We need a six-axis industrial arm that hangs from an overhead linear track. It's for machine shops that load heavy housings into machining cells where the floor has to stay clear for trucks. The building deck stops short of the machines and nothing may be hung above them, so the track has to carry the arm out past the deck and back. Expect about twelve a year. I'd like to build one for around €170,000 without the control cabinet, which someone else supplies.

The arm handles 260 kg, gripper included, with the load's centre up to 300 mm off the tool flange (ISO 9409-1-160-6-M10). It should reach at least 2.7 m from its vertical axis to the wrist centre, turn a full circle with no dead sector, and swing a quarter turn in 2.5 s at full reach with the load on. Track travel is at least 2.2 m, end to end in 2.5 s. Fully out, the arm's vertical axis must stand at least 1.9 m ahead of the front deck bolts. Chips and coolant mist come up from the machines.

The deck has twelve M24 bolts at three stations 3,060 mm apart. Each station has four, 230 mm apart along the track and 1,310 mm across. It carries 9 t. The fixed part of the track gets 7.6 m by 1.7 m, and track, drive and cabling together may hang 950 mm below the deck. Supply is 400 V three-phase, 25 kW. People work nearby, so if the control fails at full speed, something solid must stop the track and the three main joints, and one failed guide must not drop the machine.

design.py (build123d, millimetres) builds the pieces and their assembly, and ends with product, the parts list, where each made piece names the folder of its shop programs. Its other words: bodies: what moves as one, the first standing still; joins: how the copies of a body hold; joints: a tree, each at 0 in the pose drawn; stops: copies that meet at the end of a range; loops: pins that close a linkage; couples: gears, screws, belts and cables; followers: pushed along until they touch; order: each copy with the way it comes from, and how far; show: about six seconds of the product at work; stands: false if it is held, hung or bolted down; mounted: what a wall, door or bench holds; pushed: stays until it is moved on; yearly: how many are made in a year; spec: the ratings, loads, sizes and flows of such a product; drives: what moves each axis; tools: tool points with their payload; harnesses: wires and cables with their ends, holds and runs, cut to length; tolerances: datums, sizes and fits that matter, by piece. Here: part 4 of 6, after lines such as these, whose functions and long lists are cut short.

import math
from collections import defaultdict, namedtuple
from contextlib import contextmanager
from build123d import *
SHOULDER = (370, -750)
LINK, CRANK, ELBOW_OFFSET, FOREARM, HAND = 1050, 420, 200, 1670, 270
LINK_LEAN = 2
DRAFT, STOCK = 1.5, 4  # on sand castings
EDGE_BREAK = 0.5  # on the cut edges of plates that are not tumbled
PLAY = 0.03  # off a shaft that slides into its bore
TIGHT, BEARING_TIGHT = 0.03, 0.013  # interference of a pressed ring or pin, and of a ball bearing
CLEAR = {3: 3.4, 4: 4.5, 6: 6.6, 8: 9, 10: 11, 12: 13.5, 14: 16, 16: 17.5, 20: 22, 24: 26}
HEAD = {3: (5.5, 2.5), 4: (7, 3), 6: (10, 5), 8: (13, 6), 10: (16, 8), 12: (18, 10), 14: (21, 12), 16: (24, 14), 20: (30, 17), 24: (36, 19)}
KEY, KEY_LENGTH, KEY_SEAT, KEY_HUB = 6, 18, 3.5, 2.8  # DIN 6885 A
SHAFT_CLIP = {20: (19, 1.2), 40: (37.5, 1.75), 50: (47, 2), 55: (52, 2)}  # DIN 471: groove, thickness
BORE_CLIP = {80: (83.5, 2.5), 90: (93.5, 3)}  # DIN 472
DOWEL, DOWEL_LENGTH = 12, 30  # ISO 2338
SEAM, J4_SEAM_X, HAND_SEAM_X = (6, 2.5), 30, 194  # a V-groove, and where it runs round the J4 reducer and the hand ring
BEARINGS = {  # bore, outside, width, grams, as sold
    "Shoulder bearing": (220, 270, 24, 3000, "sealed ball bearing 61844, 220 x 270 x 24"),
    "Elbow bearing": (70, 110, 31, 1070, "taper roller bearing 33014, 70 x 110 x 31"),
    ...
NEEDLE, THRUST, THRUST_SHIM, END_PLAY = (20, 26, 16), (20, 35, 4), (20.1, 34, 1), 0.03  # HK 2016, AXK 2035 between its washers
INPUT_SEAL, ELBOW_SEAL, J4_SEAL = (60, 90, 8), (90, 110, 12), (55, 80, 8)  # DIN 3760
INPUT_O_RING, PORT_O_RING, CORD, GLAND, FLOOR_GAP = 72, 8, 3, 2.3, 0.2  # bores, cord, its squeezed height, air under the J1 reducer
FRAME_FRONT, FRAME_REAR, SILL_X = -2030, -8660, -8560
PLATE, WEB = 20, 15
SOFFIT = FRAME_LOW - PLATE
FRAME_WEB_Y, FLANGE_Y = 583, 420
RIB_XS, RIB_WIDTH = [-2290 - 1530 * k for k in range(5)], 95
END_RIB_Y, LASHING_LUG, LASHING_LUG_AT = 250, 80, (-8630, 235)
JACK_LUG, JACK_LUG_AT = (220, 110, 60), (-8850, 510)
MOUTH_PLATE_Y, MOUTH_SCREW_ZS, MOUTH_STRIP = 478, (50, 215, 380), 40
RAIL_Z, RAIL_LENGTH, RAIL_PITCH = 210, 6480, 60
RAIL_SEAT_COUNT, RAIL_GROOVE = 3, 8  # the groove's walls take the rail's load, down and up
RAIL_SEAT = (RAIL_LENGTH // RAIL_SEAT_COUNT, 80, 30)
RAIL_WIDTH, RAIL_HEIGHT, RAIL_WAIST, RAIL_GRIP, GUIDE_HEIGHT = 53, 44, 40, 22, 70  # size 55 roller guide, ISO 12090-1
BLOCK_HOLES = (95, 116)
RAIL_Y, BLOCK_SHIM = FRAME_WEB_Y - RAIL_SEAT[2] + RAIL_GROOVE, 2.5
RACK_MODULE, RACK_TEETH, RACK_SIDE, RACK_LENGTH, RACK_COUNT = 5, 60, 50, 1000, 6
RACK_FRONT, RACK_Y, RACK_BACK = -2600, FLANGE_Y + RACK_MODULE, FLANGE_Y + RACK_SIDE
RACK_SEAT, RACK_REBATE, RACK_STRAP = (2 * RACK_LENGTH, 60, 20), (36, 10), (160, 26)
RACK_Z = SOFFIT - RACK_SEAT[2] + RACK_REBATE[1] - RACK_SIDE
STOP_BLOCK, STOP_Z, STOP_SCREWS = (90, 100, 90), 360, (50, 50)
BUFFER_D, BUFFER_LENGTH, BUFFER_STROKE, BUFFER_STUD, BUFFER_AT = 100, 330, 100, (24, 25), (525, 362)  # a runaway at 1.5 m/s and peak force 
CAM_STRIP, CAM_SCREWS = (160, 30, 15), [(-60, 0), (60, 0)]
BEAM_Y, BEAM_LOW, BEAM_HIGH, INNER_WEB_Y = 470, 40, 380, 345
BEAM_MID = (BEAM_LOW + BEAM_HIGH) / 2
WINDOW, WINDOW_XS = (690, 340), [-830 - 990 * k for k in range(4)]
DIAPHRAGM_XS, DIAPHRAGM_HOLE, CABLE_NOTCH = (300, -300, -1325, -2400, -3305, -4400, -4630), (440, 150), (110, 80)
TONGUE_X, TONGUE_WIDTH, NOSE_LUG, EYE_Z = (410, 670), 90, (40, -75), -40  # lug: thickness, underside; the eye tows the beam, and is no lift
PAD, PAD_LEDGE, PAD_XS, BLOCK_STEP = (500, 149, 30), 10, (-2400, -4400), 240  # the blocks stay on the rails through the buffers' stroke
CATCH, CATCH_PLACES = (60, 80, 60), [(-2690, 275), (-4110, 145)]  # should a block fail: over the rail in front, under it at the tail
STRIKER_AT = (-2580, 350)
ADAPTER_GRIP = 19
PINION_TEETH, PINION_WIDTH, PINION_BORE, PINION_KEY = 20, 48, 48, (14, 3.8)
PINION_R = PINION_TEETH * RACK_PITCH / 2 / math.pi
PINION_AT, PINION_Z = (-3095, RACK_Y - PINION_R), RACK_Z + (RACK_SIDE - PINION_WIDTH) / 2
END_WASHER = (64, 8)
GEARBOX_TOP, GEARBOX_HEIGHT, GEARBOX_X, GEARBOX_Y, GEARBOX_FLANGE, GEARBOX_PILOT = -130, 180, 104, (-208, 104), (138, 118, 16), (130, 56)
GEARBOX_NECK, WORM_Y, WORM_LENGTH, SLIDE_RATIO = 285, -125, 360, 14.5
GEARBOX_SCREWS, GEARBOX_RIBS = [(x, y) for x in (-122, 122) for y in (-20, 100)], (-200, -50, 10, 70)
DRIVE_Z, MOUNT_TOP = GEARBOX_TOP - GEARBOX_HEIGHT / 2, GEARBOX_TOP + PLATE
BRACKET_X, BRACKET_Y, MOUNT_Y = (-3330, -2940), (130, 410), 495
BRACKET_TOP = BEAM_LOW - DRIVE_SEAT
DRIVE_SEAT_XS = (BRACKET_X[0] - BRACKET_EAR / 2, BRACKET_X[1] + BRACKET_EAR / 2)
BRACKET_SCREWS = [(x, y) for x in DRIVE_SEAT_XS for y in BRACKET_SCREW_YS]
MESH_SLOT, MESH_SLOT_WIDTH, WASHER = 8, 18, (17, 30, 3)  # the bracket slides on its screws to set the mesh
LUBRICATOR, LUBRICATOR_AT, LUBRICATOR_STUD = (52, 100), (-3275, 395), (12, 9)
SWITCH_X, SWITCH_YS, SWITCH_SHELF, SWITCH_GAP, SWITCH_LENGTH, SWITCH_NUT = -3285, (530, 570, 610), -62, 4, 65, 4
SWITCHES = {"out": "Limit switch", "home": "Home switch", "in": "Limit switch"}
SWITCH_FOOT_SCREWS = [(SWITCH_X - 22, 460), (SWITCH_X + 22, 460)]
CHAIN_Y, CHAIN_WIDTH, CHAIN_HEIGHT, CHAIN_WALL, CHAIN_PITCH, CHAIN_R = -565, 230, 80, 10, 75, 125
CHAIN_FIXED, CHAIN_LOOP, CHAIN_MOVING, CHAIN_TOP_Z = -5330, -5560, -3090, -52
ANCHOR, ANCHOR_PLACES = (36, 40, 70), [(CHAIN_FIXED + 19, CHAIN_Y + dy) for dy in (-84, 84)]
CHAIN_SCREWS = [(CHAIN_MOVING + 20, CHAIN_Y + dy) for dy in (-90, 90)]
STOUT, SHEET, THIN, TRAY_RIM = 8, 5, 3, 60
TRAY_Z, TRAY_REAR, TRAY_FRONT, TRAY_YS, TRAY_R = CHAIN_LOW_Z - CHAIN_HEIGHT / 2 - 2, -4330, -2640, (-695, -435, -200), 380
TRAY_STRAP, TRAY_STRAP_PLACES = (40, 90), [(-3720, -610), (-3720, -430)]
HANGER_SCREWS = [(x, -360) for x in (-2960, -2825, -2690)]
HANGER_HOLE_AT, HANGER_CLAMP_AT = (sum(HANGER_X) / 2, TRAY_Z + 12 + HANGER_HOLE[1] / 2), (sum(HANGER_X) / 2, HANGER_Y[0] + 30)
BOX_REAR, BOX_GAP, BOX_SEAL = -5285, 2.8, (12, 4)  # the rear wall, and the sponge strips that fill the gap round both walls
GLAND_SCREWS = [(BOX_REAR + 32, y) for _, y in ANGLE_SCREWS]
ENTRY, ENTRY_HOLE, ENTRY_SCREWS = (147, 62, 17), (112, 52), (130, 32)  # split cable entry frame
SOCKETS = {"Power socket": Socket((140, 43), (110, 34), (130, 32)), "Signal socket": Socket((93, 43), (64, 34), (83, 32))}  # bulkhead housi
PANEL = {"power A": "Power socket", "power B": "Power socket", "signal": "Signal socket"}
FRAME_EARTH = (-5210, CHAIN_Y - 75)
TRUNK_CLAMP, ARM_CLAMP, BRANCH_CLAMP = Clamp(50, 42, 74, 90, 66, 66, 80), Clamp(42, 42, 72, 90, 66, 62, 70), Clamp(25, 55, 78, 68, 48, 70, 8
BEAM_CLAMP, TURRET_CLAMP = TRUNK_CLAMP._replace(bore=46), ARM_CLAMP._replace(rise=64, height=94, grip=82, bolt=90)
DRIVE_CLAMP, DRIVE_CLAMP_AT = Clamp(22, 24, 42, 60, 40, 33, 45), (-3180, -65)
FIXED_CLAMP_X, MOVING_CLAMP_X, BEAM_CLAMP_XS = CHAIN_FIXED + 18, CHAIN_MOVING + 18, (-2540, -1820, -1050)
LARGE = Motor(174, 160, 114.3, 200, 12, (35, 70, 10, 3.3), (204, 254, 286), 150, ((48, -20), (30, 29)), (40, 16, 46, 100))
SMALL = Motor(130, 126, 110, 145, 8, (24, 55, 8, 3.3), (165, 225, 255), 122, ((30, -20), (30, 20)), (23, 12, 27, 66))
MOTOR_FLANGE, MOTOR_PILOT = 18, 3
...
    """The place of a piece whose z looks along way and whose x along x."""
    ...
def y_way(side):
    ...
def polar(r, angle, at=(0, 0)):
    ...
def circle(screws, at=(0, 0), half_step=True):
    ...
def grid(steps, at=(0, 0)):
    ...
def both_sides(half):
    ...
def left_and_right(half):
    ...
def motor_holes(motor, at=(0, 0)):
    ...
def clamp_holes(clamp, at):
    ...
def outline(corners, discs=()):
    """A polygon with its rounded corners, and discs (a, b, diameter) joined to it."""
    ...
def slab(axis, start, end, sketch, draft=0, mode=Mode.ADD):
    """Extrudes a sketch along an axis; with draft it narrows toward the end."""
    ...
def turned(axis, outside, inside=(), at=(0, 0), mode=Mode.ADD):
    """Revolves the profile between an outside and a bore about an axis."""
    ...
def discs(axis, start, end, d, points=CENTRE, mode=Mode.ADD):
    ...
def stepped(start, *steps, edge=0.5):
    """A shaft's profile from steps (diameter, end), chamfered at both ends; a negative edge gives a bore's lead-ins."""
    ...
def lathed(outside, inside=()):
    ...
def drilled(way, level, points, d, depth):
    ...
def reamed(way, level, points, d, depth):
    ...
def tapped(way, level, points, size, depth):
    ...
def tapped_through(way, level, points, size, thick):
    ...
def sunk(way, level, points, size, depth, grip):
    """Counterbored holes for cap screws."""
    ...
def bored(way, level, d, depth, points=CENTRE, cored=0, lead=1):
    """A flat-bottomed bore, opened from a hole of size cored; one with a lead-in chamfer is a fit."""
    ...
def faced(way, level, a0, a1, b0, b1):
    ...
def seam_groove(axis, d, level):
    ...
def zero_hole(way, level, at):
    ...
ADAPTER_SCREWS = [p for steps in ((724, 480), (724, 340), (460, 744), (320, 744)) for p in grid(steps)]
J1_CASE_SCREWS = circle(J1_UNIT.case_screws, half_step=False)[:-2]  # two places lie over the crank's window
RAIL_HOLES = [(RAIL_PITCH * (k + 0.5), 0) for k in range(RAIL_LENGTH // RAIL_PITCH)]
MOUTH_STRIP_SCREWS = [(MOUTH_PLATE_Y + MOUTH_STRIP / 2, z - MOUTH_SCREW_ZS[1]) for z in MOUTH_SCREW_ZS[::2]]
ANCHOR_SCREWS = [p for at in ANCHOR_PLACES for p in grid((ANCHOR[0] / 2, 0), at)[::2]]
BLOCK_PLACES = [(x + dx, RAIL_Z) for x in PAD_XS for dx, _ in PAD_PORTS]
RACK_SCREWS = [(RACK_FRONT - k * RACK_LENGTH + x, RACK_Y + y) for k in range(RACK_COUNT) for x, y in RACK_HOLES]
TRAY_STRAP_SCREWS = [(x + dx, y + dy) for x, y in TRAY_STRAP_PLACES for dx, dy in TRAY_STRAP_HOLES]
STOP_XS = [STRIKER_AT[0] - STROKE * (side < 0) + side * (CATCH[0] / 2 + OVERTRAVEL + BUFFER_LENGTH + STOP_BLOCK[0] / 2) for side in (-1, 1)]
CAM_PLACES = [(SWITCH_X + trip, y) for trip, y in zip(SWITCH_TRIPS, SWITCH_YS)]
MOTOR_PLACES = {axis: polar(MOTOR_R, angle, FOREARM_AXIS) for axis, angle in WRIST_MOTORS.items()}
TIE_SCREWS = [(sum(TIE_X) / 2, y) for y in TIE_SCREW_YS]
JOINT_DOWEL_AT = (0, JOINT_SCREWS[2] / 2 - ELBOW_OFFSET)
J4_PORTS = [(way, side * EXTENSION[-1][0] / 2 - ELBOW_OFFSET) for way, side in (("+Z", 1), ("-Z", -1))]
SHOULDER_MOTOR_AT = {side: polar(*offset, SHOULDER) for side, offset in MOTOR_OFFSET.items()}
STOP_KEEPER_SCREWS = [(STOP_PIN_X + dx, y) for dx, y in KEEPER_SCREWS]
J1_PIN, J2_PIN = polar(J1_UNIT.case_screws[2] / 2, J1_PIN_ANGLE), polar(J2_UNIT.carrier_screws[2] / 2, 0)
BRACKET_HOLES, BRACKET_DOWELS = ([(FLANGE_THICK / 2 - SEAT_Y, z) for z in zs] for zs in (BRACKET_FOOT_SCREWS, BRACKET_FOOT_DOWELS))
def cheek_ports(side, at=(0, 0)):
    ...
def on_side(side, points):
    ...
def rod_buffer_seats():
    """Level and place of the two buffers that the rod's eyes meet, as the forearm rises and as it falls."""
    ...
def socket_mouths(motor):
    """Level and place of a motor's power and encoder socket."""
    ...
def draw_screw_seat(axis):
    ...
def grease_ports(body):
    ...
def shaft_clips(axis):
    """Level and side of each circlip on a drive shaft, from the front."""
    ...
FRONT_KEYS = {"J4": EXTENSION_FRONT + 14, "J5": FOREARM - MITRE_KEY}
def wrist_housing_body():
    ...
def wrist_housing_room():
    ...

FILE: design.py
def make_wrist_housing():
    (near, far), bearing = KNUCKLE_Y, BEARINGS["Tilt bearing"]
    carrier_face = TILT_RING_Y[1] + J5_UNIT.carrier[1]
    with BuildPart() as housing:
        add(wrist_housing_body())
        add(wrist_housing_room(), mode=CUT)
        faced("-X", WRIST_REAR, -200, 200, -200, 200)
        bored("-X", WRIST_REAR, SLEEVE_FLANGE[0] + 1, SLEEVE_FLANGE[1] / 2, cored=NECK_ROOM[0][0], lead=0)
        bored("-X", WRIST_REAR + SLEEVE_FLANGE[1] / 2, SLEEVE, 54, cored=NECK_ROOM[0][0])
        tapped("-X", WRIST_REAR, circle(J4_UNIT.carrier_screws), J4_UNIT.carrier_screws[1], 21)
        faced("+Y", far, -170, 170, -170, 170)
        bored("+Y", far, J5_UNIT.carrier[0], far - carrier_face, cored=KNUCKLE_ROOM[-1][0])
        holes = sorted(circle(J5_UNIT.carrier_screws))
        tapped("+Y", carrier_face, holes[:2], J5_UNIT.carrier_screws[1], 34)  # these run out into the neck
        tapped("+Y", carrier_face, holes[2:], J5_UNIT.carrier_screws[1], 21)
        faced("-Y", near, -170, 170, -170, 170)
        bored("-Y", near, INPUT_SEAL[1], INPUT_SEAL[2], cored=KNUCKLE_ROOM[0][0], lead=0.5)
        bored("-Y", near + INPUT_SEAL[2], bearing[1] - BEARING_TIGHT, bearing[2], cored=KNUCKLE_ROOM[0][0], lead=0.3)
        grease_ports("wrist")
        zero_hole("+Z", NECK[0][0] / 2, (WRIST_REAR + 10, 0))
        zero_hole("+Z", KNUCKLE[-1][0] / 2, (0, far - 18))
    return housing.part


def tilt_housing_body():
    inner, outer = TILT_RING_Y
    with BuildPart() as body:
        turned("X", stepped(HAND_RING_X[0], (HAND_RING, HAND_RING_X[1] + STOCK), edge=3))
        seam_groove("X", HAND_RING, HAND_SEAM_X)
        slab("Y", inner, outer - 10, outline(both_sides(TILT_WEB)))
        turned("Y", stepped(inner, (TILT_RING, outer + STOCK), edge=3))
        slab("Y", SIDE_Y[0] - STOCK, inner + 1, outline(both_sides(TILT_BLOCK)))
        discs("Y", inner, outer + STOCK, J5_UNIT.spigot[0] - 2 * STOCK, mode=CUT)
        discs("X", HAND_RING_X[1] + J6_UNIT.spigot[1] + STOCK, HAND_RING_X[1] + STOCK, J6_UNIT.spigot[0] - 2 * STOCK, mode=CUT)
        discs("X", LAY_X, HAND_RING_X[1], SIDE_SPIGOT - 2 - 2 * STOCK, mode=CUT)
        discs("Y", SIDE_Y[0] - STOCK, SIDE_SPIGOT / 2 - STOCK, SIDE_SPIGOT - 2 * STOCK, [(LAY_X, 0)], CUT)
    return body.part


def make_tilt_housing():
    (inner, outer), front = TILT_RING_Y, HAND_RING_X[1]
    floor = front + J6_UNIT.spigot[1] - 1
    with BuildPart() as housing:
        add(tilt_housing_body())
        faced("+Y", outer, -220, 220, -220, 220)
        bored("+Y", outer, J5_UNIT.spigot[0], outer - inner + 0.5, cored=J5_UNIT.spigot[0] - 2 * STOCK - 2)
        tapped("+Y", outer, circle(J5_UNIT.case_screws), J5_UNIT.case_screws[1], 22)
        faced("+X", front, -200, 200, -200, 200)
        bored("+X", front, J6_UNIT.spigot[0], front - floor)
        bored("+X", floor, SIDE_SPIGOT - 2, floor - LAY_X, cored=SIDE_SPIGOT - 2 - 2 * STOCK, lead=0)
        tapped("+X", front, circle(J6_UNIT.case_screws), J6_UNIT.case_screws[1], 20)
        faced("-Y", SIDE_Y[0], 0, HAND_RING_X[0] - 1, -160, 160)
        bored("-Y", SIDE_Y[0], SIDE_SPIGOT, SIDE_SPIGOT / 2 - SIDE_Y[0], [(LAY_X, 0)])
        tapped("-Y", SIDE_Y[0], both_sides(SIDE_SCREWS), 8, 18)
        grease_ports("tilt")
        zero_hole("+Z", TILT_RING / 2, (0, inner + 20))
        zero_hole("+Z", HAND_RING / 2, (front - 20, 0))
    return housing.part


def side_outline():
    return outline(both_sides(SIDE_EDGE))


SIDE_AXES = [(0, 0), (LAY_X, 0)]


def make_side_plate():
    (inner, seam, _), (_, outside, width) = SIDE_Y, BEARINGS["Gear bearing"][:3]
    with BuildPart() as plate:
        slab("Y", seam, inner, side_outline())
        chamfer(plate.faces().filter_by(Axis.Y).edges(), EDGE_BREAK)
        for at in SIDE_AXES:
            turned("Y", stepped(inner - 2, (SIDE_SPIGOT - PLAY, -SMALL_MITRE.back), edge=1), at=at)
        bored("+Y", -SMALL_MITRE.back, SIDE_BORE, -SMALL_MITRE.back - seam + 0.5, SIDE_AXES, lead=0)
        bored("+Y", -SMALL_MITRE.back, outside + PLAY, width, SIDE_AXES, cored=SIDE_BORE, lead=0.5)  # the outer rings are set with retaining compound
        reamed("+Y", inner, [(IDLER_X, 0)], NEEDLE[0], inner - seam + 1)
        reamed("+Y", inner, [SIDE_DOWEL_AT], DOWEL, inner - seam + 1)
        drilled("-Y", seam, both_sides(SIDE_SCREWS), CLEAR[8], inner - seam + 1)
        tapped_through("-Y", seam, both_sides(SIDE_LID_SCREWS), 8, inner - seam)
    return plate.part


def make_side_cover():
    (inner, seam, outer), (pocket, depth), (_, outside, width) = SIDE_Y, SIDE_POCKET, BEARINGS["Gear bearing"][:3]
    with BuildPart() as cover:
        slab("Y", outer, seam, side_outline())
        chamfer(cover.faces().sort_by(Axis.Y)[0].edges(), SIDE_CHAMFER)
        chamfer(cover.faces().sort_by(Axis.Y)[-1].edges(), EDGE_BREAK)
        bored("+Y", seam, pocket, depth, [*SIDE_AXES, (IDLER_X, 0)], lead=0)
        bored("+Y", seam - depth, outside - 8, width + 2, SIDE_AXES, lead=0)
        bored("+Y", seam - depth, outside, width, SIDE_AXES, cored=outside - 8, lead=0.5)
        bored("+Y", seam - depth, NEEDLE[0] + TIGHT + PLAY, width + 2, [(IDLER_X, 0)], lead=0.5)
        reamed("+Y", seam, [SIDE_DOWEL_AT], DOWEL, DOWEL_LENGTH - (inner - seam) + 1)
        sunk("-Y", outer, both_sides(SIDE_SCREWS + SIDE_LID_SCREWS), 8, seam - outer - SIDE_GRIP, SIDE_GRIP)
        drilled("+Z", SIDE_EDGE[-1][1], [BREATHER_AT], GREASE_WAY, SIDE_EDGE[-1][1] - pocket / 2 + 6)
        tapped("+Z", SIDE_EDGE[-1][1], [BREATHER_AT], BREATHER[2], BREATHER[3] + 3)
    return cover.part


def make_j5_cover():
    d, height = J5_COVER
    with BuildPart() as cover:
        lathed([(d - 1, 0), (d, 0.5), (d, height - 8), (d - 16, height)])
        sunk("+Z", height, circle(J5_COVER_SCREWS), J5_COVER_SCREWS[1], height - 20, 20)
    return cover.part


def make_tool_flange():
    """Tool face on z = 0."""
    back, (_, size, _, grip) = -TOOL_FLANGE_THICK, J6_UNIT.carrier_screws
    carrier_face = HAND_RING_X[1] + J6_UNIT.carrier[2] - HAND
    with BuildPart() as flange:
        lathed([*stepped(back, (TOOL_FLANGE, -TOOL_RIM[1]), edge=1), (TOOL_RIM[0], -TOOL_RIM[1]), (TOOL_RIM[0], -1), (TOOL_RIM[0] - 2, 0)])
        bored("-Z", back, J6_UNIT.carrier[0], carrier_face - back, lead=0.5)
        bored("+Z", 0, *TOOL_PILOT, lead=0.5)
        sunk("+Z", 0, circle(J6_UNIT.carrier_screws), size, -carrier_face - grip, grip)
        tapped("+Z", 0, circle(TOOL_SCREWS), TOOL_SCREWS[1], 16)
        reamed("+Z", 0, [(TOOL_SCREWS[2] / 2, 0)], TOOL_DOWEL, 12)
        zero_hole("-X", -TOOL_FLANGE / 2, (0, (back - TOOL_RIM[1]) / 2))
    return flange.part


# ================================================================ standard parts
def hex_socket(across, top, depth):
    with BuildSketch() as hexagon:
        RegularPolygon(across / 2, 6, major_radius=False)
    slab("Z", top - depth, top, hexagon.sketch, mode=CUT)


def make_screw(size, length):
    head, key = HEAD[size]
    with BuildPart() as screw:
        turned("Z", stepped(-length, (size, 0), (head, size), edge=size / 16))
        hex_socket(key, size, 0.55 * size)
    return screw.part


def make_set_screw(size, length):
    with BuildPart() as screw:
        turned("Z", stepped(-length, (size, 0), edge=size / 8))
        hex_socket(size / 2, 0, size / 3)
    return screw.part


def make_pin(d, length):
    with BuildPart() as pin:
        turned("Z", stepped(0, (d, length)))
    return pin.part


def make_cross_pin():
    """A coiled spring pin as it sits in its hole; free, it is 0.3 larger."""
    d, length = CROSS_PIN
    with BuildPart() as pin:
        turned("Z", stepped(0, (d + TIGHT, length)), stepped(0, (d / 2, length), edge=0))
    return pin.part


def make_diamond_pin():
    half = DOWEL_LENGTH / 2
    with BuildPart() as pin:
        turned("Z", stepped(0, (DOWEL + TIGHT, half), (DOWEL - 2 * PLAY, DOWEL_LENGTH)))
        for side in (-1, 1):
            slab("Z", half, DOWEL_LENGTH, outline([(side * DOWEL / 3, 0), *both_sides([(side * DOWEL / 10, DOWEL / 2), (side * DOWEL, DOWEL / 2)])]), mode=CUT)
    return pin.part


def make_ring(bore, outside, width):
    with BuildPart() as ring:
        turned("Z", stepped(0, (outside, width), edge=0.3), stepped(0, (bore, width), edge=-0.3))
    return ring.part


def race(bearing, gap):
    """Where the two rings meet; the rolling row is drawn as a rib of the inner ring"""
    bore, outside, width = BEARINGS[bearing][:3]
    land, track = (bore + share * (outside - bore) + 2 * gap for share in (0.4, 0.7))
    return stepped(0, (land, width / 4 - gap), (track, 3 * width / 4 + gap), (land, width), edge=0)


def make_inner_ring(bearing):
    bore, _, width = BEARINGS[bearing][:3]
    if bearing in ("J4 shaft bearing", "J5 shaft bearing", "J5 gear bearing", "J5 steady bearing", "Gear bearing"):
        bore -= BEARING_TIGHT  # the interference of the shaft's k5 seat is drawn in the ring
    with BuildPart() as ring:
        turned("Z", race(bearing, 0), stepped(0, (bore, width), edge=-0.3))
    return ring.part


def make_outer_ring(bearing):
    _, outside, width = BEARINGS[bearing][:3]
    with BuildPart() as ring:
        turned("Z", stepped(0, (outside, width), edge=0.3), race(bearing, 0.03))
    return ring.part


def make_seal(bore, outside, width):
    with BuildPart() as seal:
        turned("Z", [(outside, 0), (outside, width)], [(bore + 4, 0), (bore, width - 2), (bore + 3, width - 1), (bore + 7, 2), (outside - 4, 2), (outside - 4, width)])
    return seal.part


def make_o_ring(bore):
    with BuildPart() as ring:
        Torus((bore + CORD) / 2, CORD / 2)
    return ring.part


def make_key():
    """Lies along z on x = 0."""
    with BuildPart() as key:
        with BuildSketch(Plane.YZ):
            SlotOverall(KEY_LENGTH, KEY, rotation=90)
        extrude(amount=KEY)
    return key.part


def make_circlip(d):
    (groove, thick), outward = (SHAFT_CLIP | BORE_CLIP)[d], 1 if d in SHAFT_CLIP else -1
    width, gap = 0.06 * d + 1.6, d / 7
    with BuildPart() as clip:
        with BuildSketch():
            Circle(groove / 2 + width * (outward > 0))
            Circle(groove / 2 - width * (outward < 0), mode=CUT)
            Rectangle(gap, d, align=(Align.CENTER, Align.MAX), mode=CUT)
            with Locations(*[polar(groove / 2 + outward * width / 2, angle) for angle in (-105, -75)]):
                Circle(width / 4, mode=CUT)  # for the pliers
        extrude(amount=thick)
    return clip.part


def make_grease_nipple():
    with BuildPart() as nipple:
        with BuildSketch():
            RegularPolygon(5.5, 6, major_radius=False)
        extrude(amount=4)
        turned("Z", [(8, -7), (8, 0), (5, 5), (5, 7), (6.5, 8.5), (4, 11)])
    return nipple.part


# ================================================================ places, in the order of assembly
ELBOW = polar(LINK, LINK_LEAN - 90, SHOULDER)
TRACK_AT = Pos(0, 0, -ELBOW[1] - MOTOR_PLATE_EDGE[-1][1])
SHOULDER_AT = TRACK_AT * Pos(spot("Y", 0, SHOULDER))
LINK_AT = SHOULDER_AT * Rot(0, -LINK_LEAN, 0)
ROD_AT = SHOULDER_AT * Pos(-CRANK, ROD_Y, 0) * Rot(0, -LINK_LEAN, 0)
ELBOW_AT = TRACK_AT * Pos(spot("Y", 0, ELBOW))
SHAFTS_AT = ELBOW_AT * seat("+X", 0, FOREARM_AXIS)
J4_AT = SHAFTS_AT * Pos(0, 0, EXTENSION_FRONT)
WRIST_AT = ELBOW_AT * Pos(FOREARM, 0, -ELBOW_OFFSET)
GEARBOX_AT = TRACK_AT * Pos(*PINION_AT, DRIVE_Z)
MOTORS = {  # size, place, body
    "Slide": (LARGE, GEARBOX_AT * seat("+X", -GEARBOX_NECK, (WORM_Y, 0), "-Y"), "beam"),
    "J1": (LARGE, TRACK_AT * seat("+Z", J1_MOTOR_Z, J1_MOTOR_AT, "-X"), "turret"),
    "J2": (LARGE, TRACK_AT * seat("-Y", MOTOR_Y[1], SHOULDER_MOTOR_AT[1], "+Z"), "turret"),
    "J3": (LARGE, TRACK_AT * seat("+Y", -MOTOR_Y[-1], SHOULDER_MOTOR_AT[-1], "-X"), "turret"),
    **{axis: (SMALL, ELBOW_AT * seat("+X", MOTOR_PLATE_X, at, "+Y" if axis == "J4" else "+Z"), "forearm") for axis, at in MOTOR_PLACES.items()},
}
PLACES, BODIES, JOINS, ORDER = defaultdict(list), defaultdict(list), [], [[]]
ARM_AXES = list(MOTORS)[1:]
MOTOR_COPIES, PLUG_COPIES, SWITCH_COPIES, SOCKET_COPIES, CLAMPS = {}, {}, {}, defaultdict(dict), {}


def heading(place, way="+Z"):
    """Where a piece's own way points in the product."""
    return [round(v, 6) for v in (place * Pos(WAYS[way])).position - place.position]


def copy(piece, body, place):
    PLACES[piece].append(place)
    BODIES[body].append(f"{piece}-{len(PLACES[piece])}")
    return BODIES[body][-1]


def step(copies, way=None, travel=300, path=None):
    move = {"path": path} if path else {"from": list(WAYS[way]) if isinstance(way, str) else way, "travel": travel} if way else {}
    ORDER[-1].append({"put": copies, **move})
    return copies


def put(piece, body, place, way=None, travel=300, path=None, **joined):
    """Fits one copy; weld, press, glue or snap=[...] name what it is joined to."""
    name = step([copy(piece, body, place)], way, travel, path)[0]
    JOINS.extend([name, other, how] for how, others in joined.items() for other in others)
    return name


@contextmanager
def group(name, way=None, travel=300, path=None):
    ORDER.append([])
    yield
    steps = ORDER.pop()
    ORDER[-1].append({"group": name, "steps": steps})
    step(["@" + name], way, travel, path)


def screws(size, length, body, place, way, level, points, singly=False, travel=None):
    names = [copy(f"Screw M{size}x{length}" + ", thread lock" * (size > 4), body, place * seat(way, level, p)) for p in points]
    for batch in [[name] for name in names] if singly else [names]:
        step(batch, heading(place, way), travel or length + 50)


def dowels(body, place, way, level, points, host):
    """A round pin, and a diamond pin that is relieved toward it."""
    start = level - int(way[0] + "1") * DOWEL_LENGTH / 2
    first, second = (seat(way, start, p) for p in points)
    toward = (second.inverse() * first).position
    for piece, at in (("Dowel", first), ("Diamond pin", second * Rot(0, 0, math.degrees(math.atan2(toward.Y, toward.X))))):
        put(piece, body, place * at, heading(place, way), 40, press=[host])


def bearing(name, place, shaft_body, housing_body, travel=150, shaft=None, housing=None):
    """Comes in from its own +z."""
    rings = step([copy(name + " inner ring", shaft_body, place), copy(name + " outer ring", housing_body, place)], heading(place), travel)
    JOINS.extend([ring, seat_copy, "press"] for ring, seat_copy in zip(rings, (shaft, housing)) if seat_copy)
    return rings


def shaft_clip(d, body, place, level, side, shaft, way, travel=150):
    put(f"Shaft circlip {d}", body, place * Pos(0, 0, level - SHAFT_CLIP[d][1] * (side < 0)), way, travel, snap=[shaft])


def shaft_key(d, body, place, z, shaft):
    put("Key", body, place * Pos(d / 2 - KEY_SEAT, 0, z), heading(place, "+X"), 12, press=[shaft])


def cross_pin(body, place, shaft):
    put("Cross pin", body, place * seat("+X", -CROSS_PIN[1] / 2, (0, SMALL_MITRE.pin)), heading(place, "+X"), 50, press=[shaft])


def grease_plug(body, place):
    put("Grease plug", body, place * Pos(0, 0, -2), heading(place), 12)


def grease_nipple(body, place):
    put("Grease nipple", body, place * Pos(0, 0, 1), heading(place), 30)  # seals in its taper thread


def grease_plugs(body, place):
    for way, level, at, _ in GREASE_PORTS[body]:
        grease_plug(body, place * seat(way, level, at))


def reducer_ports(way, level, points):
    for fitting, p in zip((grease_nipple, grease_plug), points):
        fitting("turret", TRACK_AT * seat(way, level, p))


def cable_clamp(name, piece, clamp, body, place, travel=100):
    CLAMPS[name] = {"by": put(piece, body, place, heading(place), travel), "at": list((place * Pos(0, 0, clamp.rise)).position), "along": heading(place, "+X")}
    screws(8, clamp.bolt, body, place, "+Z", clamp.grip, clamp_holes(clamp, (0, 0)), travel=clamp.bolt + 15)


def cable_clip(name, place):
    centre = place * Pos(0, P_CLIP_REACH, P_CLIP[1] / 2)
    CLAMPS[name] = {"by": put("Cable clip", "turret", place, heading(place), 40), "at": list(centre.position), "along": heading(place, "+X")}
    screws(8, 16, "turret", place, "+Z", P_CLIP_TAB, CENTRE)


def motor_unit(axis, turn=0, way=None):
    size, place, body = MOTORS[axis]
    name = "Large motor " if size is LARGE else "Wrist motor "
    parts = [copy(name + "stator", body, place), copy(name + "rotor", axis + " rotor", place * Rot(0, 0, turn)), copy(name + "brake", body, place), copy(name + "encoder", body, place)]
    MOTOR_COPIES[axis] = step(parts, way, 120)


def motor_screws(axis):
    size, place, body = MOTORS[axis]
    screws(size.screw, 35 if size is LARGE else 30, body, place, "-Z", -MOTOR_FLANGE, motor_holes(size))


def large_motor(axis, host):
    """The reducer's input gear is bolted to the motor on the bench, and goes in with it through the seal."""
    _, place, body = MOTORS[axis]
    put("Shaft seal 60", body, place * Pos(0, 0, MOTOR_PILOT + 1 + INPUT_SEAL[2]), heading(place, "-Z"), 60, press=[host])
    with group(axis + " motor", heading(place, "-Z"), 220):
        motor_unit(axis)
        put(axis + " reducer input", axis + " rotor", place, heading(place), 80)
        screws(DRAW_SCREW[0], DRAW_LENGTHS[axis], axis + " rotor", place, "+Z", draw_screw_seat(axis), CENTRE)
    motor_screws(axis)


def motor_plug(axis):
    size, place, body = MOTORS[axis]
    piece = next(name for name, axes in MOTOR_PLUGS.items() if axis in axes)
    path = [[travel * v for v in heading(place, way)] for way, travel in [("+Z", 25)] + [("+X", 150)] * (size is SMALL)]
    PLUG_COPIES[axis] = put(piece, body, place * seat("+Z", *socket_mouths(size)[0]), path=path)


def socket(panel, name, body, place):
    SOCKET_COPIES[panel][name] = put(PANEL[name], body, place, heading(place), 60), place
    screws(4, 8, body, place, "+Z", 4, grid(SOCKETS[PANEL[name]].screws))


def fit_stop(x, side):
    block = TRACK_AT * Pos(x, FRAME_WEB_Y - STOP_BLOCK[1] / 2, STOP_Z)
    with group("front stop" if side > 0 else "rear stop", "+X", 400):
        put("Stop block", "frame", block)
        buffer = TRACK_AT * seat("-X" if side > 0 else "+X", x - side * STOP_BLOCK[0] / 2, BUFFER_AT)
        put("Buffer", "frame", buffer, heading(buffer), 40)
    screws(16, 40, "frame", block, "+Y", STOP_BLOCK[1] / 2 + WEB, grid(STOP_SCREWS))

def fit_frame():
    """MAG fillet welds. Frame and beam are stress-relieved; their seats are then milled in one clamping, and left bare."""
    at, web_y, rail_start = TRACK_AT, FRAME_WEB_Y + WEB / 2, FRAME_FRONT - RAIL_LENGTH
    roof = put("Frame roof", "frame", at)
    webs, flanges = [], []
    for side, hand in ((-1, "Near"), (1, "Far")):
        web = put(hand + " frame web", "frame", at * Pos(0, side * web_y, 0), "-Z", weld=[roof])
        ribs = [put("Frame rib", "frame", at * Pos(x, side * (FRAME_WEB_Y + WEB + RIB_WIDTH / 2), 0), y_way(side), weld=[web, roof]) for x in RIB_XS]
        for k in range(RAIL_SEAT_COUNT):
            put("Rail seat", "frame", at * seat(y_way(-side), side * FRAME_WEB_Y, (rail_start + k * RAIL_SEAT[0], RAIL_Z)), y_way(-side), weld=[web])
        flanges.append(put(hand + " frame flange", "frame", at, "-Z", weld=[web, *ribs]))
        put("Lashing lug", "frame", at * Pos(spot("Y", side * (FRAME_WEB_Y + WEB), LASHING_LUG_AT)) * Rot(0, 0, 90 - 90 * side), y_way(side), weld=[web])
        webs.append(web)
    end = put("Frame end plate", "frame", at, "-X", weld=[roof, *webs])
    ribs = [put("Frame rib", "frame", at * Pos(FRAME_REAR + RIB_WIDTH / 2, side * END_RIB_Y, 0) * Rot(0, 0, 90), "-Z", weld=[end, roof]) for side in (-1, 1)]
    sill = put("Frame sill", "frame", at, "-Z", weld=[end, *flanges, *ribs])
    for side in (-1, 1):
        put("Jack lug", "frame", at * seat("-Z", SOFFIT, (JACK_LUG_AT[0], side * JACK_LUG_AT[1])), "-Z", weld=[sill])
    rack_xs = [RACK_FRONT - k * RACK_LENGTH for k in range(RACK_COUNT)]
    for x in rack_xs[::2]:
        put("Rack seat", "frame", at * seat("-Z", SOFFIT, (x, RACK_BACK)), "-Z", weld=flanges[1:])
    for side in (-1, 1):
        rail = at * seat(y_way(-side), side * RAIL_Y, (rail_start, RAIL_Z))
        put("Guide rail", "frame", rail, y_way(-side))
        screws(14, 40, "frame", rail, "+Z", RAIL_GRIP, RAIL_HOLES)
    for x in rack_xs:
        put("Rack", "frame", at * Pos(x, RACK_Y, RACK_Z), "-Y")
    for x in rack_xs[1:]:
        put("Rack strap", "frame", at * Pos(x, RACK_SCREWS[0][1], RACK_Z), "-Z", 40)
    strapped = [p for p in RACK_SCREWS if any(abs(p[0] - x) < RACK_STRAP[0] / 2 for x in rack_xs[1:])]
    screws(12, 80, "frame", at, "-Z", RACK_Z - THIN, strapped)
    screws(12, 80, "frame", at, "-Z", RACK_Z, [p for p in RACK_SCREWS if p not in strapped])
    for p in CAM_PLACES:
        put("Cam strip", "frame", at * seat("-Z", SOFFIT, p), "-Z")
        screws(8, 20, "frame", at * seat("-Z", SOFFIT, p), "+Z", CAM_STRIP[2] - 9, CAM_SCREWS)
    fit_stop(STOP_XS[0], -1)


def block_screw(place):
    """Reaches its place through a window in the beam's floor, and is tightened once the blocks are on the rails."""
    x, y, z = (round(v, 1) for v in place.position - TRACK_AT.position)
    window = min(WINDOW_XS, key=lambda middle: abs(middle - x))
    passage = BEAM_MID - CABLE_NOTCH[1] / 2
    put("Screw M14x55, thread lock", "beam", place, path=[[0, -y, 0], [0, 0, passage - z], [window - x, 0, 0], [0, 0, -300]])


def fit_beam():
    at = TRACK_AT
    with group("beam", "+X", 2700):
        top = put("Beam top plate", "beam", at)
        inner = [put("Beam inner web", "beam", at * Pos(0, side * (INNER_WEB_Y - WEB / 2), 0), "-Z", weld=[top]) for side in (-1, 1)]
        for x in DIAPHRAGM_XS:
            put("Beam diaphragm", "beam", at * Pos(x, 0, 0), "-Z", 400, weld=[top, *inner])
        bottom = put("Beam bottom plate", "beam", at, "-Z", weld=inner)
        tongue = put("Nose tongue", "beam", at, "-Z", weld=[bottom])
        put("Nose lug", "beam", at, "+X", weld=[tongue])
        for x in DRIVE_SEAT_XS:
            put("Drive seat", "beam", at * Pos(x, 0, 0), "-Z", weld=[bottom])
        for side in (-1, 1):
            web = put("Beam outer web", "beam", at * Pos(0, side * (BEAM_Y - WEB / 2), 0), y_way(side), weld=[top, bottom])
            for x, above in zip(PAD_XS, (1, -1)):
                put("Block pad", "beam", at * seat(y_way(side), side * BEAM_Y, (x, RAIL_Z), turn=180 * (side == above)), y_way(side), weld=[web])
            for x, z in CATCH_PLACES + [STRIKER_AT] * (side > 0):
                put("Catch", "beam", at * Pos(x, side * (BEAM_Y + CATCH[1] / 2), z), y_way(side), weld=[web])
        for side in (-1, 1):
            for p in BLOCK_PLACES:
                block = at * seat(y_way(-side), side * RAIL_Y, p)
                put("Block shim", "beam", block, y_way(side))
                put("Guide block", "beam", block, y_way(side))
                for hole in grid(BLOCK_HOLES):
                    block_screw(block * seat("+Z", RAIL_Y - BEAM_Y + WEB, hole))
                grease_nipple("beam", block * Pos(0, 0, RAIL_Y - BEAM_Y))
        put("Eye bolt", "beam", at * seat("+X", TONGUE_X[1] + NOSE_LUG[0], (0, EYE_Z), "+Y"), "+X", 60)
        for k, x in enumerate(BEAM_CLAMP_XS):
            cable_clamp(f"beam{k + 1}", "Beam cable clamp", BEAM_CLAMP, "beam", at * seat("-Z", BEAM_HIGH - PLATE, (x, 0)), 400)
    fit_stop(STOP_XS[1], 1)
    for turn in (0, 180):
        plate = at * Pos(FRAME_FRONT, 0, MOUTH_SCREW_ZS[1]) * Rot(turn, 0, 0)
        put("Mouth plate", "frame", plate, "+X", 100)
        screws(8, 30, "frame", plate, "+X", WEB, [(FRAME_WEB_Y + WEB / 2, z - MOUTH_SCREW_ZS[1]) for z in MOUTH_SCREW_ZS])
        put("Mouth strip", "frame", plate, "+X", 100)
        screws(8, 30, "frame", plate, "+X", 2 * WEB, MOUTH_STRIP_SCREWS)


def fit_slide_drive():
    at = TRACK_AT
    turn = (90 - math.degrees((RACK_FRONT - PINION_AT[0]) / PINION_R)) % (360 / PINION_TEETH)
    pinion = at * seat("+Z", PINION_Z, PINION_AT, turn=turn)
    with group("slide drive", path=[[0, -16, 0], [0, 0, -500]]):
        top = put("Drive bracket top", "beam", at)
        side = put("Drive bracket side", "beam", at, "-Z", weld=[top])
        front = put("Drive bracket front", "beam", at, "-Z", weld=[top, side])
        put("Gearbox mount", "beam", at, "-Z", weld=[side, front])
        with group("slide gearbox", "-Z"):
            step([copy("Slide gearbox housing", "beam", GEARBOX_AT), copy("Slide gearbox output", "pinion", GEARBOX_AT * Rot(0, 0, turn)),
                  copy("Slide gearbox worm", "Slide rotor", MOTORS["Slide"][1])])
            put("Slide pinion", "pinion", pinion, "+Z", 80)
            put("Pinion end plate", "pinion", pinion * Pos(0, 0, PINION_WIDTH), "+Z", 40)
            screws(16, 40, "pinion", pinion, "+Z", PINION_WIDTH + END_WASHER[1], CENTRE)
            motor_unit("Slide", way="-X")
            motor_screws("Slide")
            motor_plug("Slide")
        screws(12, 35, "beam", GEARBOX_AT, "-Z", GEARBOX_HEIGHT / 2 - GEARBOX_FLANGE[2], GEARBOX_SCREWS)
        cable_clamp("drive", "Drive cable clamp", DRIVE_CLAMP, "beam", at * seat("-Y", BRACKET_Y[0], DRIVE_CLAMP_AT, "-X"))
        put("Rack brush", "beam", at * seat("+Z", MOUNT_TOP, LUBRICATOR_AT), "+Z", 20)
        put("Lubricator", "beam", at * seat("-Z", GEARBOX_TOP, LUBRICATOR_AT), "-Z", 40)
        put("Switch bracket", "beam", at, "+Z")
        screws(8, 16, "beam", at, "+Z", MOUNT_TOP + THIN, SWITCH_FOOT_SCREWS)
        for (name, piece), y in zip(SWITCHES.items(), SWITCH_YS):
            place = at * Pos(SWITCH_X, y, SOFFIT - CAM_STRIP[2] - SWITCH_GAP)
            SWITCH_COPIES[name] = put(piece, "beam", place, "+Z", 80), place
            put("Switch nut", "beam", at * Pos(SWITCH_X, y, SWITCH_SHELF), "+Z", 60)
            put("Switch nut", "beam", at * Pos(SWITCH_X, y, SWITCH_SHELF - THIN - SWITCH_NUT), "-Z", 60)
    step([copy("Washer", "beam", at * seat("-Z", BRACKET_TOP - PLATE, p)) for p in BRACKET_SCREWS], "-Z", 30)
    screws(16, 55, "beam", at, "-Z", BRACKET_TOP - PLATE - WASHER[2], BRACKET_SCREWS)


def fit_chain():
    at = TRACK_AT
    with group("tray", "-Z", 400):
        floor = put("Tray floor", "beam", at)
        put("Tray outer rim", "beam", at, "+Z", weld=[floor])
        pan = put("Tray pan", "beam", at, "-Z", weld=[floor])
        put("Tray stringer", "beam", at, "-Z", weld=[floor, pan])
        hanger = put("Tray hanger", "beam", at, "+Z", weld=[floor])
        put("Tray inner rim", "beam", at, "+Z", weld=[floor, hanger])
        guard = put("Cable guard floor", "beam", at, "+X", weld=[hanger])
        put("Cable guard wall", "beam", at, "+Z", weld=[guard, hanger])
        put("Hanger foot", "beam", at, "+Z", weld=[hanger])
        put("Edge guard", "beam", at, "-Y", 40)
        cable_clamp("hanger", "Trunk cable clamp", TRUNK_CLAMP, "beam", at * seat("+Z", TRAY_Z, HANGER_CLAMP_AT, "+Y"))
        for p in TRAY_STRAP_PLACES:
            put("Tray strap", "beam", at * Pos(*p, TRAY_Z - STOUT), "-Z", 40)
        screws(8, 12, "beam", at, "-Z", TRAY_Z - STOUT - SHEET, TRAY_STRAP_SCREWS)
    screws(12, 35, "beam", at, "-Z", BEAM_LOW - WEB, HANGER_SCREWS)
    cable_clamp("moving", "Trunk cable clamp", TRUNK_CLAMP, "beam", at * seat("+Z", TRAY_Z, (MOVING_CLAMP_X, CHAIN_Y), "-X"))
    put("Energy chain", "beam", at, "-X", 1400)  # its upper end stays at the anchors, and its bend rolls at half the beam's speed
    screws(8, 16, "beam", at, "+Z", TRAY_Z + STOUT, CHAIN_SCREWS, travel=100)
    for p, turn in zip(ANCHOR_PLACES, (180, 0)):
        put("Chain anchor", "frame", at * seat("+Z", SOFFIT, p, turn=turn), "-Z", 80)
    screws(8, 20, "frame", at, "-Z", SOFFIT - STOUT, ANCHOR_SCREWS, travel=80)
    put("Earth screw", "frame", at * seat("-Z", SOFFIT, FRAME_EARTH), "-Z", 60)
    cable_clamp("fixed", "Trunk cable clamp", TRUNK_CLAMP, "frame", at * seat("-Z", SOFFIT, (FIXED_CLAMP_X, CHAIN_Y), "-X"))
    with group("gland plate", "-Z", 100):
        put("Gland plate", "frame", at)
        entry = at * seat("+X", BOX_REAR + THIN, (CHAIN_Y, CHAIN_TOP_Z), "+Y")
        CLAMPS["entry"] = {"by": put("Cable entry", "frame", entry, "+X", 60), "at": list((entry * Pos(0, 0, ENTRY[2] / 2)).position), "along": heading(entry)}
        screws(4, 20, "frame", entry, "+Z", ENTRY[2], grid(ENTRY_SCREWS))
    screws(8, 16, "frame", at, "-Z", SOFFIT - THIN, GLAND_SCREWS)
    put("Adapter plate", "beam", at, "-Z")
    screws(20, 40, "beam", at, "-Z", BEAM_LOW - ADAPTER_GRIP, ADAPTER_SCREWS)
    dowels("beam", at, "-Z", 0, BASE_DOWELS, "Adapter plate-1")


def shoulder_reducer(axis, side, body, at):
    place, carrier = (origin * seat(y_way(side), side * SEAT_Y) for origin in (at, SHOULDER_AT))
    step([copy(axis + " reducer case", body, place), copy(axis + " reducer carrier", "turret", carrier)], y_way(side))
    screws(16, 50, body, place, "+Z", J2_UNIT.case_screws[3], circle(J2_UNIT.case_screws))


def carrier_screws(side, unit, length):
    screws(20, length, "turret", SHOULDER_AT, y_way(side), side * (SEAT_Y + unit.carrier[2] + unit.carrier_screws[3]), circle(unit.carrier_screws))


def fit_deck():
    at, pin_at = TRACK_AT, TRACK_AT * Pos(STOP_PIN_X, 0, DECK_TOP - STOP_PLAY)
    put("Turret deck", "turret", at)
    for way, level in zip(("-X", "+X"), LINK_LUG_X):
        put("Link buffer", "turret", at * seat(way, level, LINK_BUFFER_AT), way, 40)
    put("Crank buffer", "turret", at * seat("-X", CRANK_LUG_X[0], CRANK_BUFFER_AT), "-X", 40)
    with group("stop slider", "+Z", 100):
        slider = put("Stop slider", "stop pin", pin_at)
        pin = put("Stop pin", "stop pin", pin_at, "+Z", 80, press=[slider])
        for side in (-1, 1):
            put("J1 buffer", "stop pin", pin_at * seat(y_way(side), side * STOP_SLIDER[1] / 2, (0, -STOP_SLIDER[2] / 2)), y_way(side), 40)
    put("Stop keeper", "turret", at, "+Z", 150)
    screws(12, 35, "turret", at, "+Z", DECK_TOP + KEEPER_GRIP, STOP_KEEPER_SCREWS)
    put("Stop sleeve", "stop pin", at * Pos(STOP_PIN_X, 0, DRUM_LUG_LOW), "+Z", 150, glue=[pin])
    reducer_ports("-Z", DECK_LOW, J1_PORTS)
    put("Cable stay", "turret", at, "-Z", 40)
    screws(8, 20, "turret", at, "-Z", DECK_LOW - STOUT, STAY_SCREWS)
    cable_clamp("stay", "Turret cable clamp", TURRET_CLAMP, "turret", at * seat("-X", TURRET_CLAMP.rise, (0, STAY_CLAMP_Z), "-Z"))
    cable_clamp("deck", "Branch cable clamp", BRANCH_CLAMP, "turret", at * seat("-Z", DECK_LOW, DECK_CLAMP_AT))
    for name, p, angle in zip(("J3 rear", "J3 deck", "J1"), DECK_CLIPS, DECK_CLIP_ANGLES):
        cable_clip(name, at * Pos(*p, DECK_LOW) * Rot(0, 0, angle) * Rot(180, 0, 0))


def fit_shoulder():
    at = TRACK_AT
    link = put("Main link", "link", LINK_AT)
    for level, p in rod_buffer_seats():
        put("Rod buffer", "link", LINK_AT * seat("-X", level, p), heading(LINK_AT, "-X"), 40)
    bearing("Shoulder bearing", LINK_AT * seat("-Y", JOURNAL_Y[1]), "link", "crank", shaft=link)
    shoulder_reducer("J2", 1, "link", LINK_AT)
    with group("far cheek", "+Y"):
        cheek_copy = put("Far cheek", "turret", at)
        put("Diamond pin", "turret", SHOULDER_AT * seat("-Y", SEAT_Y + J2_UNIT.carrier[2] + DOWEL_LENGTH / 2, J2_PIN), "-Y", 40, press=[cheek_copy])
    carrier_screws(1, J2_UNIT, 55)
    with group("near cheek", "-Y"):
        put("Crank", "crank", SHOULDER_AT)
        shoulder_reducer("J3", -1, "crank", SHOULDER_AT)
        put("Near cheek", "turret", at, "-Y")
        carrier_screws(-1, J3_UNIT, 60)
    for side, hand in ((1, "Far"), (-1, "Near")):
        dowels("turret", at, "+Z", CHEEK_SEAT, on_side(side, CHEEK_DOWELS), hand + " cheek-1")
        reducer_ports(y_way(side), side * CHEEK_PORT_Y[side], cheek_ports(side, SHOULDER))
    with group("deck", "+Z"):
        fit_deck()
    screws(20, 120, "turret", at, "+Z", CHEEK_SEAT + CHEEK_GRIP, both_sides(CHEEK_SCREWS))
    put("Cheek tie", "turret", at, "+Z")
    screws(16, 55, "turret", at, "+Z", TIE_TOP, TIE_SCREWS)
    large_motor("J2", "Far cheek-1")
    large_motor("J3", "Near cheek-1")


def fit_base():
    at, unit, rear = TRACK_AT, TRACK_AT * Pos(0, 0, DECK_TOP), BASE_BOX[0]
    for bore, places in ((INPUT_O_RING, [J1_MOTOR_AT]), (PORT_O_RING, J1_PORTS)):
        step([copy(f"O-ring {bore}", "turret", unit * Pos(*p, J1_UNIT.spigot[1] - GLAND / 2)) for p in places], "+Z", 30)
    put("Diamond pin", "turret", unit * seat("+Z", -DOWEL_LENGTH / 2, J1_PIN, turn=J1_PIN_ANGLE), "+Z", 40, press=["Turret deck-1"])
    step([copy("J1 reducer case", "turret", unit), copy("J1 reducer carrier", "beam", unit)], "+Z")
    screws(16, 60, "turret", unit, "+Z", J1_UNIT.case_screws[3], J1_CASE_SCREWS)
    large_motor("J1", "Turret deck-1")
    put("Base", "beam", at, "+Z")
    screws(20, 70, "beam", unit, "+Z", J1_UNIT.carrier[2] + J1_UNIT.carrier_screws[3], circle(J1_UNIT.carrier_screws))
    put("Earth screw", "beam", at * seat("+Z", BASE_FLOOR, BASE_EARTH, "-X"), "+Z", 100)
    put("Cable mast", "beam", at, "+Z", 100)
    screws(8, 20, "beam", at, "+Z", BASE_FLOOR + STOUT, MAST_SCREWS)
    cable_clamp("base", "Base cable clamp", ARM_CLAMP, "beam", at * seat("-X", MAST_X - STOUT / 2, (0, MAST_CLAMP_ZS[0]), "+Z"))
    cable_clamp("mast", "Base cable clamp", ARM_CLAMP, "beam", at * seat("+X", -ARM_CLAMP.rise, (0, MAST_CLAMP_ZS[1]), "-Z"))
    for axis, side in (("J2", 1), ("J3", -1)):
        cable_clip(axis, at * seat(y_way(side), side * (CHEEK_Y[1] - P_CLIP_SPOT[1]), CHEEK_CLIP_AT, "+X" if side > 0 else "-X"))
    with group("connector plate", "-X", 150):
        put("Connector plate", "beam", at)
        for name, p in zip(PANEL, BASE_SOCKETS):
            socket("base", name, "beam", at * seat("-X", rear - SHEET, p))
        battery, board = at * seat("-X", rear - SHEET, BATTERY_AT, "+Y"), at * seat("+X", rear + STANDOFF, BOARD_AT, "+Y")
        put("Battery case", "beam", battery, "-X", 120)
        screws(4, 10, "beam", battery, "+Z", 4, grid(BATTERY_SCREWS))
        step([copy("Standoff", "beam", board * Pos(*p, -STANDOFF)) for p in grid(BOARD_HOLES)], "+X", 30)
        put("Backup board", "beam", board, "+X", 100)
        screws(3, 6, "beam", board, "+Z", BOARD[2], grid(BOARD_HOLES))
    screws(8, 20, "beam", at, "-X", rear - SHEET, PANEL_SCREWS)


def fit_elbow():
    at, pin_at, bearing_end = ELBOW_AT, ELBOW_AT * seat("+Y", 0), ELBOW_SHOULDER_Y + BEARINGS["Elbow bearing"][2]
    housing = put("Elbow housing", "forearm", at, "-Z", 400)
    pin = put("Elbow pin", "forearm", pin_at, "-Y", 620, press=[housing])
    put("Elbow spacer", "forearm", pin_at, "+Y", 260)
    for side in (-1, 1):
        way, boss = y_way(side), LINK_AT * seat(y_way(side), 0, (0, -LINK))
        put("Shaft seal 90", "link", boss * Pos(0, 0, ELBOW_SEAL_Y), way, 110, press=["Main link-1"])
        bearing("Elbow bearing", boss * Pos(0, 0, ELBOW_SHOULDER_Y), "forearm", "link", shaft=pin)
        if side > 0:
            put("Elbow end plate", "forearm", pin_at * Pos(0, 0, bearing_end), way, 80)
            screws(16, 45, "forearm", pin_at, "+Z", bearing_end + PLATE, CENTRE)
        put("Elbow shim", "link", boss * Pos(0, 0, bearing_end), way, 60)
        put("Elbow cap", "link", boss * Pos(0, 0, ELBOW_BOSS_Y), way, 60)
        screws(8, 20, "link", boss, "+Z", ELBOW_BOSS_Y + CAP_GRIP, circle(CAP_SCREWS))
    grease_nipple("forearm", at * seat("-Y", -SIDE_PAD[4], GREASE_INLET))
    grease_plugs("forearm", at)
    for axis in STEADIED:
        bearing("Pinion bearing", at * seat("-X", PINION_BEARING_X + BEARINGS["Pinion bearing"][2], MOTOR_PLACES[axis]), axis + " rotor", "forearm", housing=housing)


def fit_extension():
    at, back = ELBOW_AT, HOUSING_FRONT + RING_THICK + JOINT_FLANGE
    put("Joint dowel", "forearm", at * seat("+X", back - JOINT_DOWEL[1], JOINT_DOWEL_AT), "+X", 40, press=["Elbow housing-1"])
    put("Centring ring", "forearm", SHAFTS_AT * Pos(0, 0, HOUSING_FRONT), "+X")
    extension = put("Forearm extension", "forearm", at, "+X")
    for p in circle(JOINT_SCREWS):
        put("Joint washer", "forearm", SHAFTS_AT * Pos(*p, back), "+X", 80)
    screws(12, 60, "forearm", SHAFTS_AT, "+Z", back + JOINT_WASHER[2], circle(JOINT_SCREWS), singly=True)
    for fitting, (way, level) in zip((grease_nipple, grease_plug), J4_PORTS):
        fitting("forearm", at * seat(way, level, (J4_PORT_X, 0)))
    with group("J4 shaft", "-X", 1500):
        shaft, (level, side) = put("J4 drive shaft", "J4 shaft", SHAFTS_AT), shaft_clips("J4")[0]
        shaft_clip(SHAFTS["J4"].d, "J4 shaft", SHAFTS_AT, level, side, shaft, "-X")
        bearing("J4 shaft bearing", at * seat("-X", level, FOREARM_AXIS), "J4 shaft", "forearm", shaft=shaft)
    put("Bore circlip 90", "forearm", at * seat("-X", J4_BEARING_X, FOREARM_AXIS), "-X", 150, snap=["Elbow housing-1"])
    put("Shaft seal 55", "forearm", SHAFTS_AT * Pos(0, 0, J4_FLOOR - J4_SEAL[2] - 1), "+X", 80, press=[extension])  # over a fitting sleeve, before the key
    shaft_key(SHAFTS["J4"].d, "J4 shaft", SHAFTS_AT, FRONT_KEYS["J4"], shaft)
    fit_shaft_gear("J4")
    bearing("J5 gear bearing", at * seat("-X", GEAR_SEATS["J4"][0] - SHAFT_CLIP[SHAFTS["J4"].d][1], FOREARM_AXIS), "J4 shaft", "J5 shaft", shaft=shaft)


def thrust_bearing(level, way):
    """On an end of the J5 tube. The front shim sets the J6 mitre's mounting distance, the rear one the end play."""
    place = ELBOW_AT * seat(way, level, FOREARM_AXIS)
    put("Thrust bearing", "J6 shaft", place * Pos(0, 0, END_PLAY), way, 60)
    put("Thrust shim", "J6 shaft", place * Pos(0, 0, THRUST[2]), way, 60)


def fit_shaft_gear(axis):
    d, body, shaft = SHAFTS[axis].d, axis + " shaft", axis + " drive shaft-1"
    if axis == "J5":
        shaft_clip(d, body, SHAFTS_AT, *shaft_clips(axis)[-2], shaft, "-X")
    if axis == "J6":
        thrust_bearing(SHAFTS["J5"].rear, "-X")
    shaft_key(d, body, SHAFTS_AT, sum(GEAR_SEATS[axis]) / 2, shaft)
    put(axis + " gear", body, SHAFTS_AT * Pos(0, 0, GEAR_X[axis]), "-X", 150)
    shaft_clip(d, body, SHAFTS_AT, *shaft_clips(axis)[-1], shaft, "-X")


def fit_shaft_pack():
    """The J5 tube in its bearing sleeve, and the J6 shaft in the tube."""
    at, tube_size = WRIST_AT, SHAFTS["J5"]
    tube = put("J5 drive shaft", "J5 shaft", SHAFTS_AT)
    for x, way in zip(STEADY_XS, ("-X", "+X")):
        put("Steady bush", "J5 shaft", SHAFTS_AT * Pos(0, 0, x), way, 650, glue=[tube])
    put("Needle bearing", "J5 shaft", SHAFTS_AT * Pos(0, 0, tube_size.rear + 1), "-X", 40, press=[tube])
    put("Needle bearing", "J5 shaft", SHAFTS_AT * Pos(0, 0, tube_size.front - NEEDLE[2] - 1), "+X", 40, press=[tube])
    for name, (level, side) in zip(("J5 steady bearing", "J5 shaft bearing"), shaft_clips("J5")[1::-1]):
        shaft_clip(tube_size.d, "J5 shaft", SHAFTS_AT, level, side, tube, "+X", 250)
        bearing(name, SHAFTS_AT * Pos(0, 0, level), "J5 shaft", "wrist", 250, shaft=tube)
    with group("bearing sleeve", "-X", 1800):
        sleeve = put("Bearing sleeve", "wrist", at * seat("+X", 0))
        put("Shaft seal 55", "wrist", at * seat("-X", WRIST_REAR - SLEEVE_FLANGE[1] / 2 + J4_SEAL[2] + 1), "-X", 40, press=[sleeve])
    put("Bore circlip 80", "wrist", at * seat("+X", -LARGE_MITRE.back), "+X", 60, snap=[sleeve])
    shaft_key(tube_size.d, "J5 shaft", SHAFTS_AT, FRONT_KEYS["J5"], tube)
    large_mitre("J5 shaft", at * seat("-X", 0))
    with group("J6 shaft", "+X", 1850):
        shaft = put("J6 drive shaft", "J6 shaft", SHAFTS_AT)
        thrust_bearing(tube_size.front, "+X")
        small_mitre("J6 shaft", at * seat("-X", 0), shaft)


def large_mitre(body, place):
    put("Large mitre gear", body, place, heading(place, "-Z"), 60)
    put("Set screw M6x6, thread lock", body, place * seat("-X", -LARGE_MITRE.bore / 2 - 6, (0, LARGE_MITRE.pin)), heading(place, "-X"), 30)


def small_mitre(body, place, shaft):
    put("Small mitre gear", body, place, heading(place, "-Z"), 40)
    cross_pin(body, place, shaft)


def fit_side_case():
    at, turn, (inner, seam, _) = WRIST_AT, 180 / SMALL_MITRE.teeth, SIDE_Y
    plate = put("Side plate", "tilt", at)
    for body, p in zip(("cross shaft", "lay shaft"), SIDE_AXES):
        place = at * seat("-Y", 0, p, turn=turn)
        with group(body, "+Y", 100):
            shaft = put("Side shaft", body, place)
            _, outer_ring = bearing("Gear bearing", at * seat("+Y", -SMALL_MITRE.back - BEARINGS["Gear bearing"][2], p), body, "tilt", shaft=shaft)
            small_mitre(body, place, shaft)
        JOINS.append([outer_ring, plate, "glue"])
        shaft_key(SMALL_MITRE.bore, body, place, SIDE_GEAR_Y + SPUR_WIDTH / 2 + 1, shaft)
        put("Side gear", body, place * Pos(0, 0, SIDE_GEAR_Y), "-Y", 60)
        bearing("Gear bearing", at * seat("-Y", seam - SIDE_POCKET[1], p), body, "tilt", shaft=shaft)
    put("Idler pin", "tilt", at * seat("-Y", inner, (IDLER_X, 0)), "-Y", 60, press=[plate])
    with group("idler", "-Y", 60):
        place = at * seat("-Y", -SIDE_GEAR_Y, (IDLER_X, 0), turn=180 / SIDE_TEETH - turn)
        gear = put("Idler gear", "idler", place)
        put("Needle bearing", "idler", place * Pos(0, 0, 2), "-Y", 40, press=[gear])
    with group("side cover", "-Y", 80):
        cover = put("Side cover", "tilt", at)
        put("Diamond pin", "tilt", at * seat("+Y", inner - DOWEL_LENGTH, SIDE_DOWEL_AT), "+Y", 40, press=[cover])
    screws(8, 45, "tilt", at, "-Y", seam - SIDE_GRIP, both_sides(SIDE_LID_SCREWS))
    put("Breather", "tilt", at * seat("+Z", SIDE_EDGE[-1][1], BREATHER_AT), "+Z", 30)

def fit_wrist():
    at = WRIST_AT
    housing = put("Wrist housing", "wrist", at)
    grease_plugs("wrist", at)
    with group("shaft pack", "-X", 320):
        fit_shaft_pack()
    step([copy("J4 reducer case", "forearm", J4_AT), copy("J4 reducer carrier", "wrist", J4_AT), copy("J4 reducer input", "J4 shaft", J4_AT)], "-X", 1600)
    screws(12, 90, "wrist", J4_AT, "-Z", J4_UNIT.carrier[2] - J4_UNIT.carrier_screws[3], circle(J4_UNIT.carrier_screws), singly=True)
    bearing("Tilt bearing", at * seat("-Y", -SMALL_MITRE.back), "tilt", "wrist", housing=housing)
    put("Shaft seal 60", "wrist", at * seat("+Y", KNUCKLE_Y[0]), "-Y", 40, press=[housing])
    unit, drive = at * seat("+Y", TILT_RING_Y[1]), at * seat("+Y", 0)
    with group("tilt housing", "+Y", 300):
        step([copy("J5 reducer case", "tilt", unit), copy("J5 reducer carrier", "wrist", unit), copy("J5 reducer input", "J5 input", drive)])
        large_mitre("J5 input", drive)
        put("Tilt housing", "tilt", at, "-Y")
        grease_plugs("tilt", at)
        screws(10, 35, "tilt", unit, "+Z", J5_UNIT.case_screws[3], circle(J5_UNIT.case_screws))
    screws(12, 90, "wrist", unit, "+Z", J5_UNIT.carrier[1] + J5_UNIT.carrier_screws[3], circle(J5_UNIT.carrier_screws))
    put("J5 cover", "tilt", unit * Pos(0, 0, J5_UNIT.body[1]), "+Y", 60)
    screws(6, 30, "tilt", unit, "+Z", J5_UNIT.body[1] + 20, circle(J5_COVER_SCREWS))
    unit, drive = at * seat("+X", HAND_RING_X[1]), at * seat("+X", LAY_X)
    with group("J6 reducer", "+X", 150):
        parts = step([copy("J6 reducer case", "tilt", unit), copy("J6 reducer carrier", "flange", unit), copy("J6 reducer input", "J6 input", drive)])
        small_mitre("J6 input", drive, parts[2])
    screws(10, 25, "tilt", unit, "+Z", J6_UNIT.case_screws[3], circle(J6_UNIT.case_screws))
    with group("side case", "-Y", 120):
        fit_side_case()
    screws(8, 60, "tilt", at, "-Y", SIDE_Y[1] - SIDE_GRIP, both_sides(SIDE_SCREWS))
    put("Tool flange", "flange", at * seat("+X", HAND), "+X", 60)
    screws(10, 25, "flange", unit, "+Z", J6_UNIT.carrier[2] + J6_UNIT.carrier_screws[3], circle(J6_UNIT.carrier_screws))


def mesh_turn(axis):
    """Turns a pinion's gap to the tooth of its gear."""
    (pinion, gear), motor = SPUR_TEETH[axis], MOTORS[axis][1]
    to_gear, to_pinion = (math.degrees(math.atan2(v.Y, v.X)) for v in ((motor.inverse() * SHAFTS_AT).position, (SHAFTS_AT.inverse() * motor).position))
    return round(to_gear + (180 + to_pinion * gear) / pinion, 3) % (360 / pinion)


def fit_wrist_motors():
    at = ELBOW_AT
    fit_shaft_gear("J5")
    fit_shaft_gear("J6")
    bearing("Gear bearing", at * seat("-X", HOUSING_REAR, FOREARM_AXIS), "J6 shaft", "forearm", shaft="J6 drive shaft-1")
    dowels("forearm", at, "-X", HOUSING_REAR, PLATE_DOWELS, "Elbow housing-1")
    with group("motor plate", "-X", 100):
        dowels("forearm", at, "-X", MOTOR_PLATE_X, BRACKET_DOWELS, put("Motor plate", "forearm", at))
        put("Rod bracket", "forearm", at, "-X", 40)
        screws(20, 70, "forearm", at, "+X", MOTOR_PLATE_X + BRACKET_GRIP, BRACKET_HOLES)
    screws(16, 60, "forearm", at, "-X", HOUSING_REAR - PLATE_GRIP, left_and_right(PLATE_SCREWS))
    for axis in WRIST_MOTORS:
        turn = mesh_turn(axis)
        pinion = MOTORS[axis][1] * Rot(0, 0, turn) * Pos(0, 0, -MOTOR_PLATE_X)
        with group(axis + " motor", "-X", 400):
            motor_unit(axis, turn)
            put(axis + " pinion", axis + " rotor", pinion, "+X", 80)
            put("Set screw M6x6, thread lock", axis + " rotor", pinion * seat("-X", -SMALL.shaft[0] / 2 - 6, (0, PINION_START + 20)), heading(pinion, "-X"), 30)
        motor_screws(axis)
    cable_clamp("elbow", "Branch cable clamp", BRANCH_CLAMP, "forearm", at * seat("+Z", LUG_GROOVE[2], (PLATE_CLAMP_X, 0), "-X"), 80)
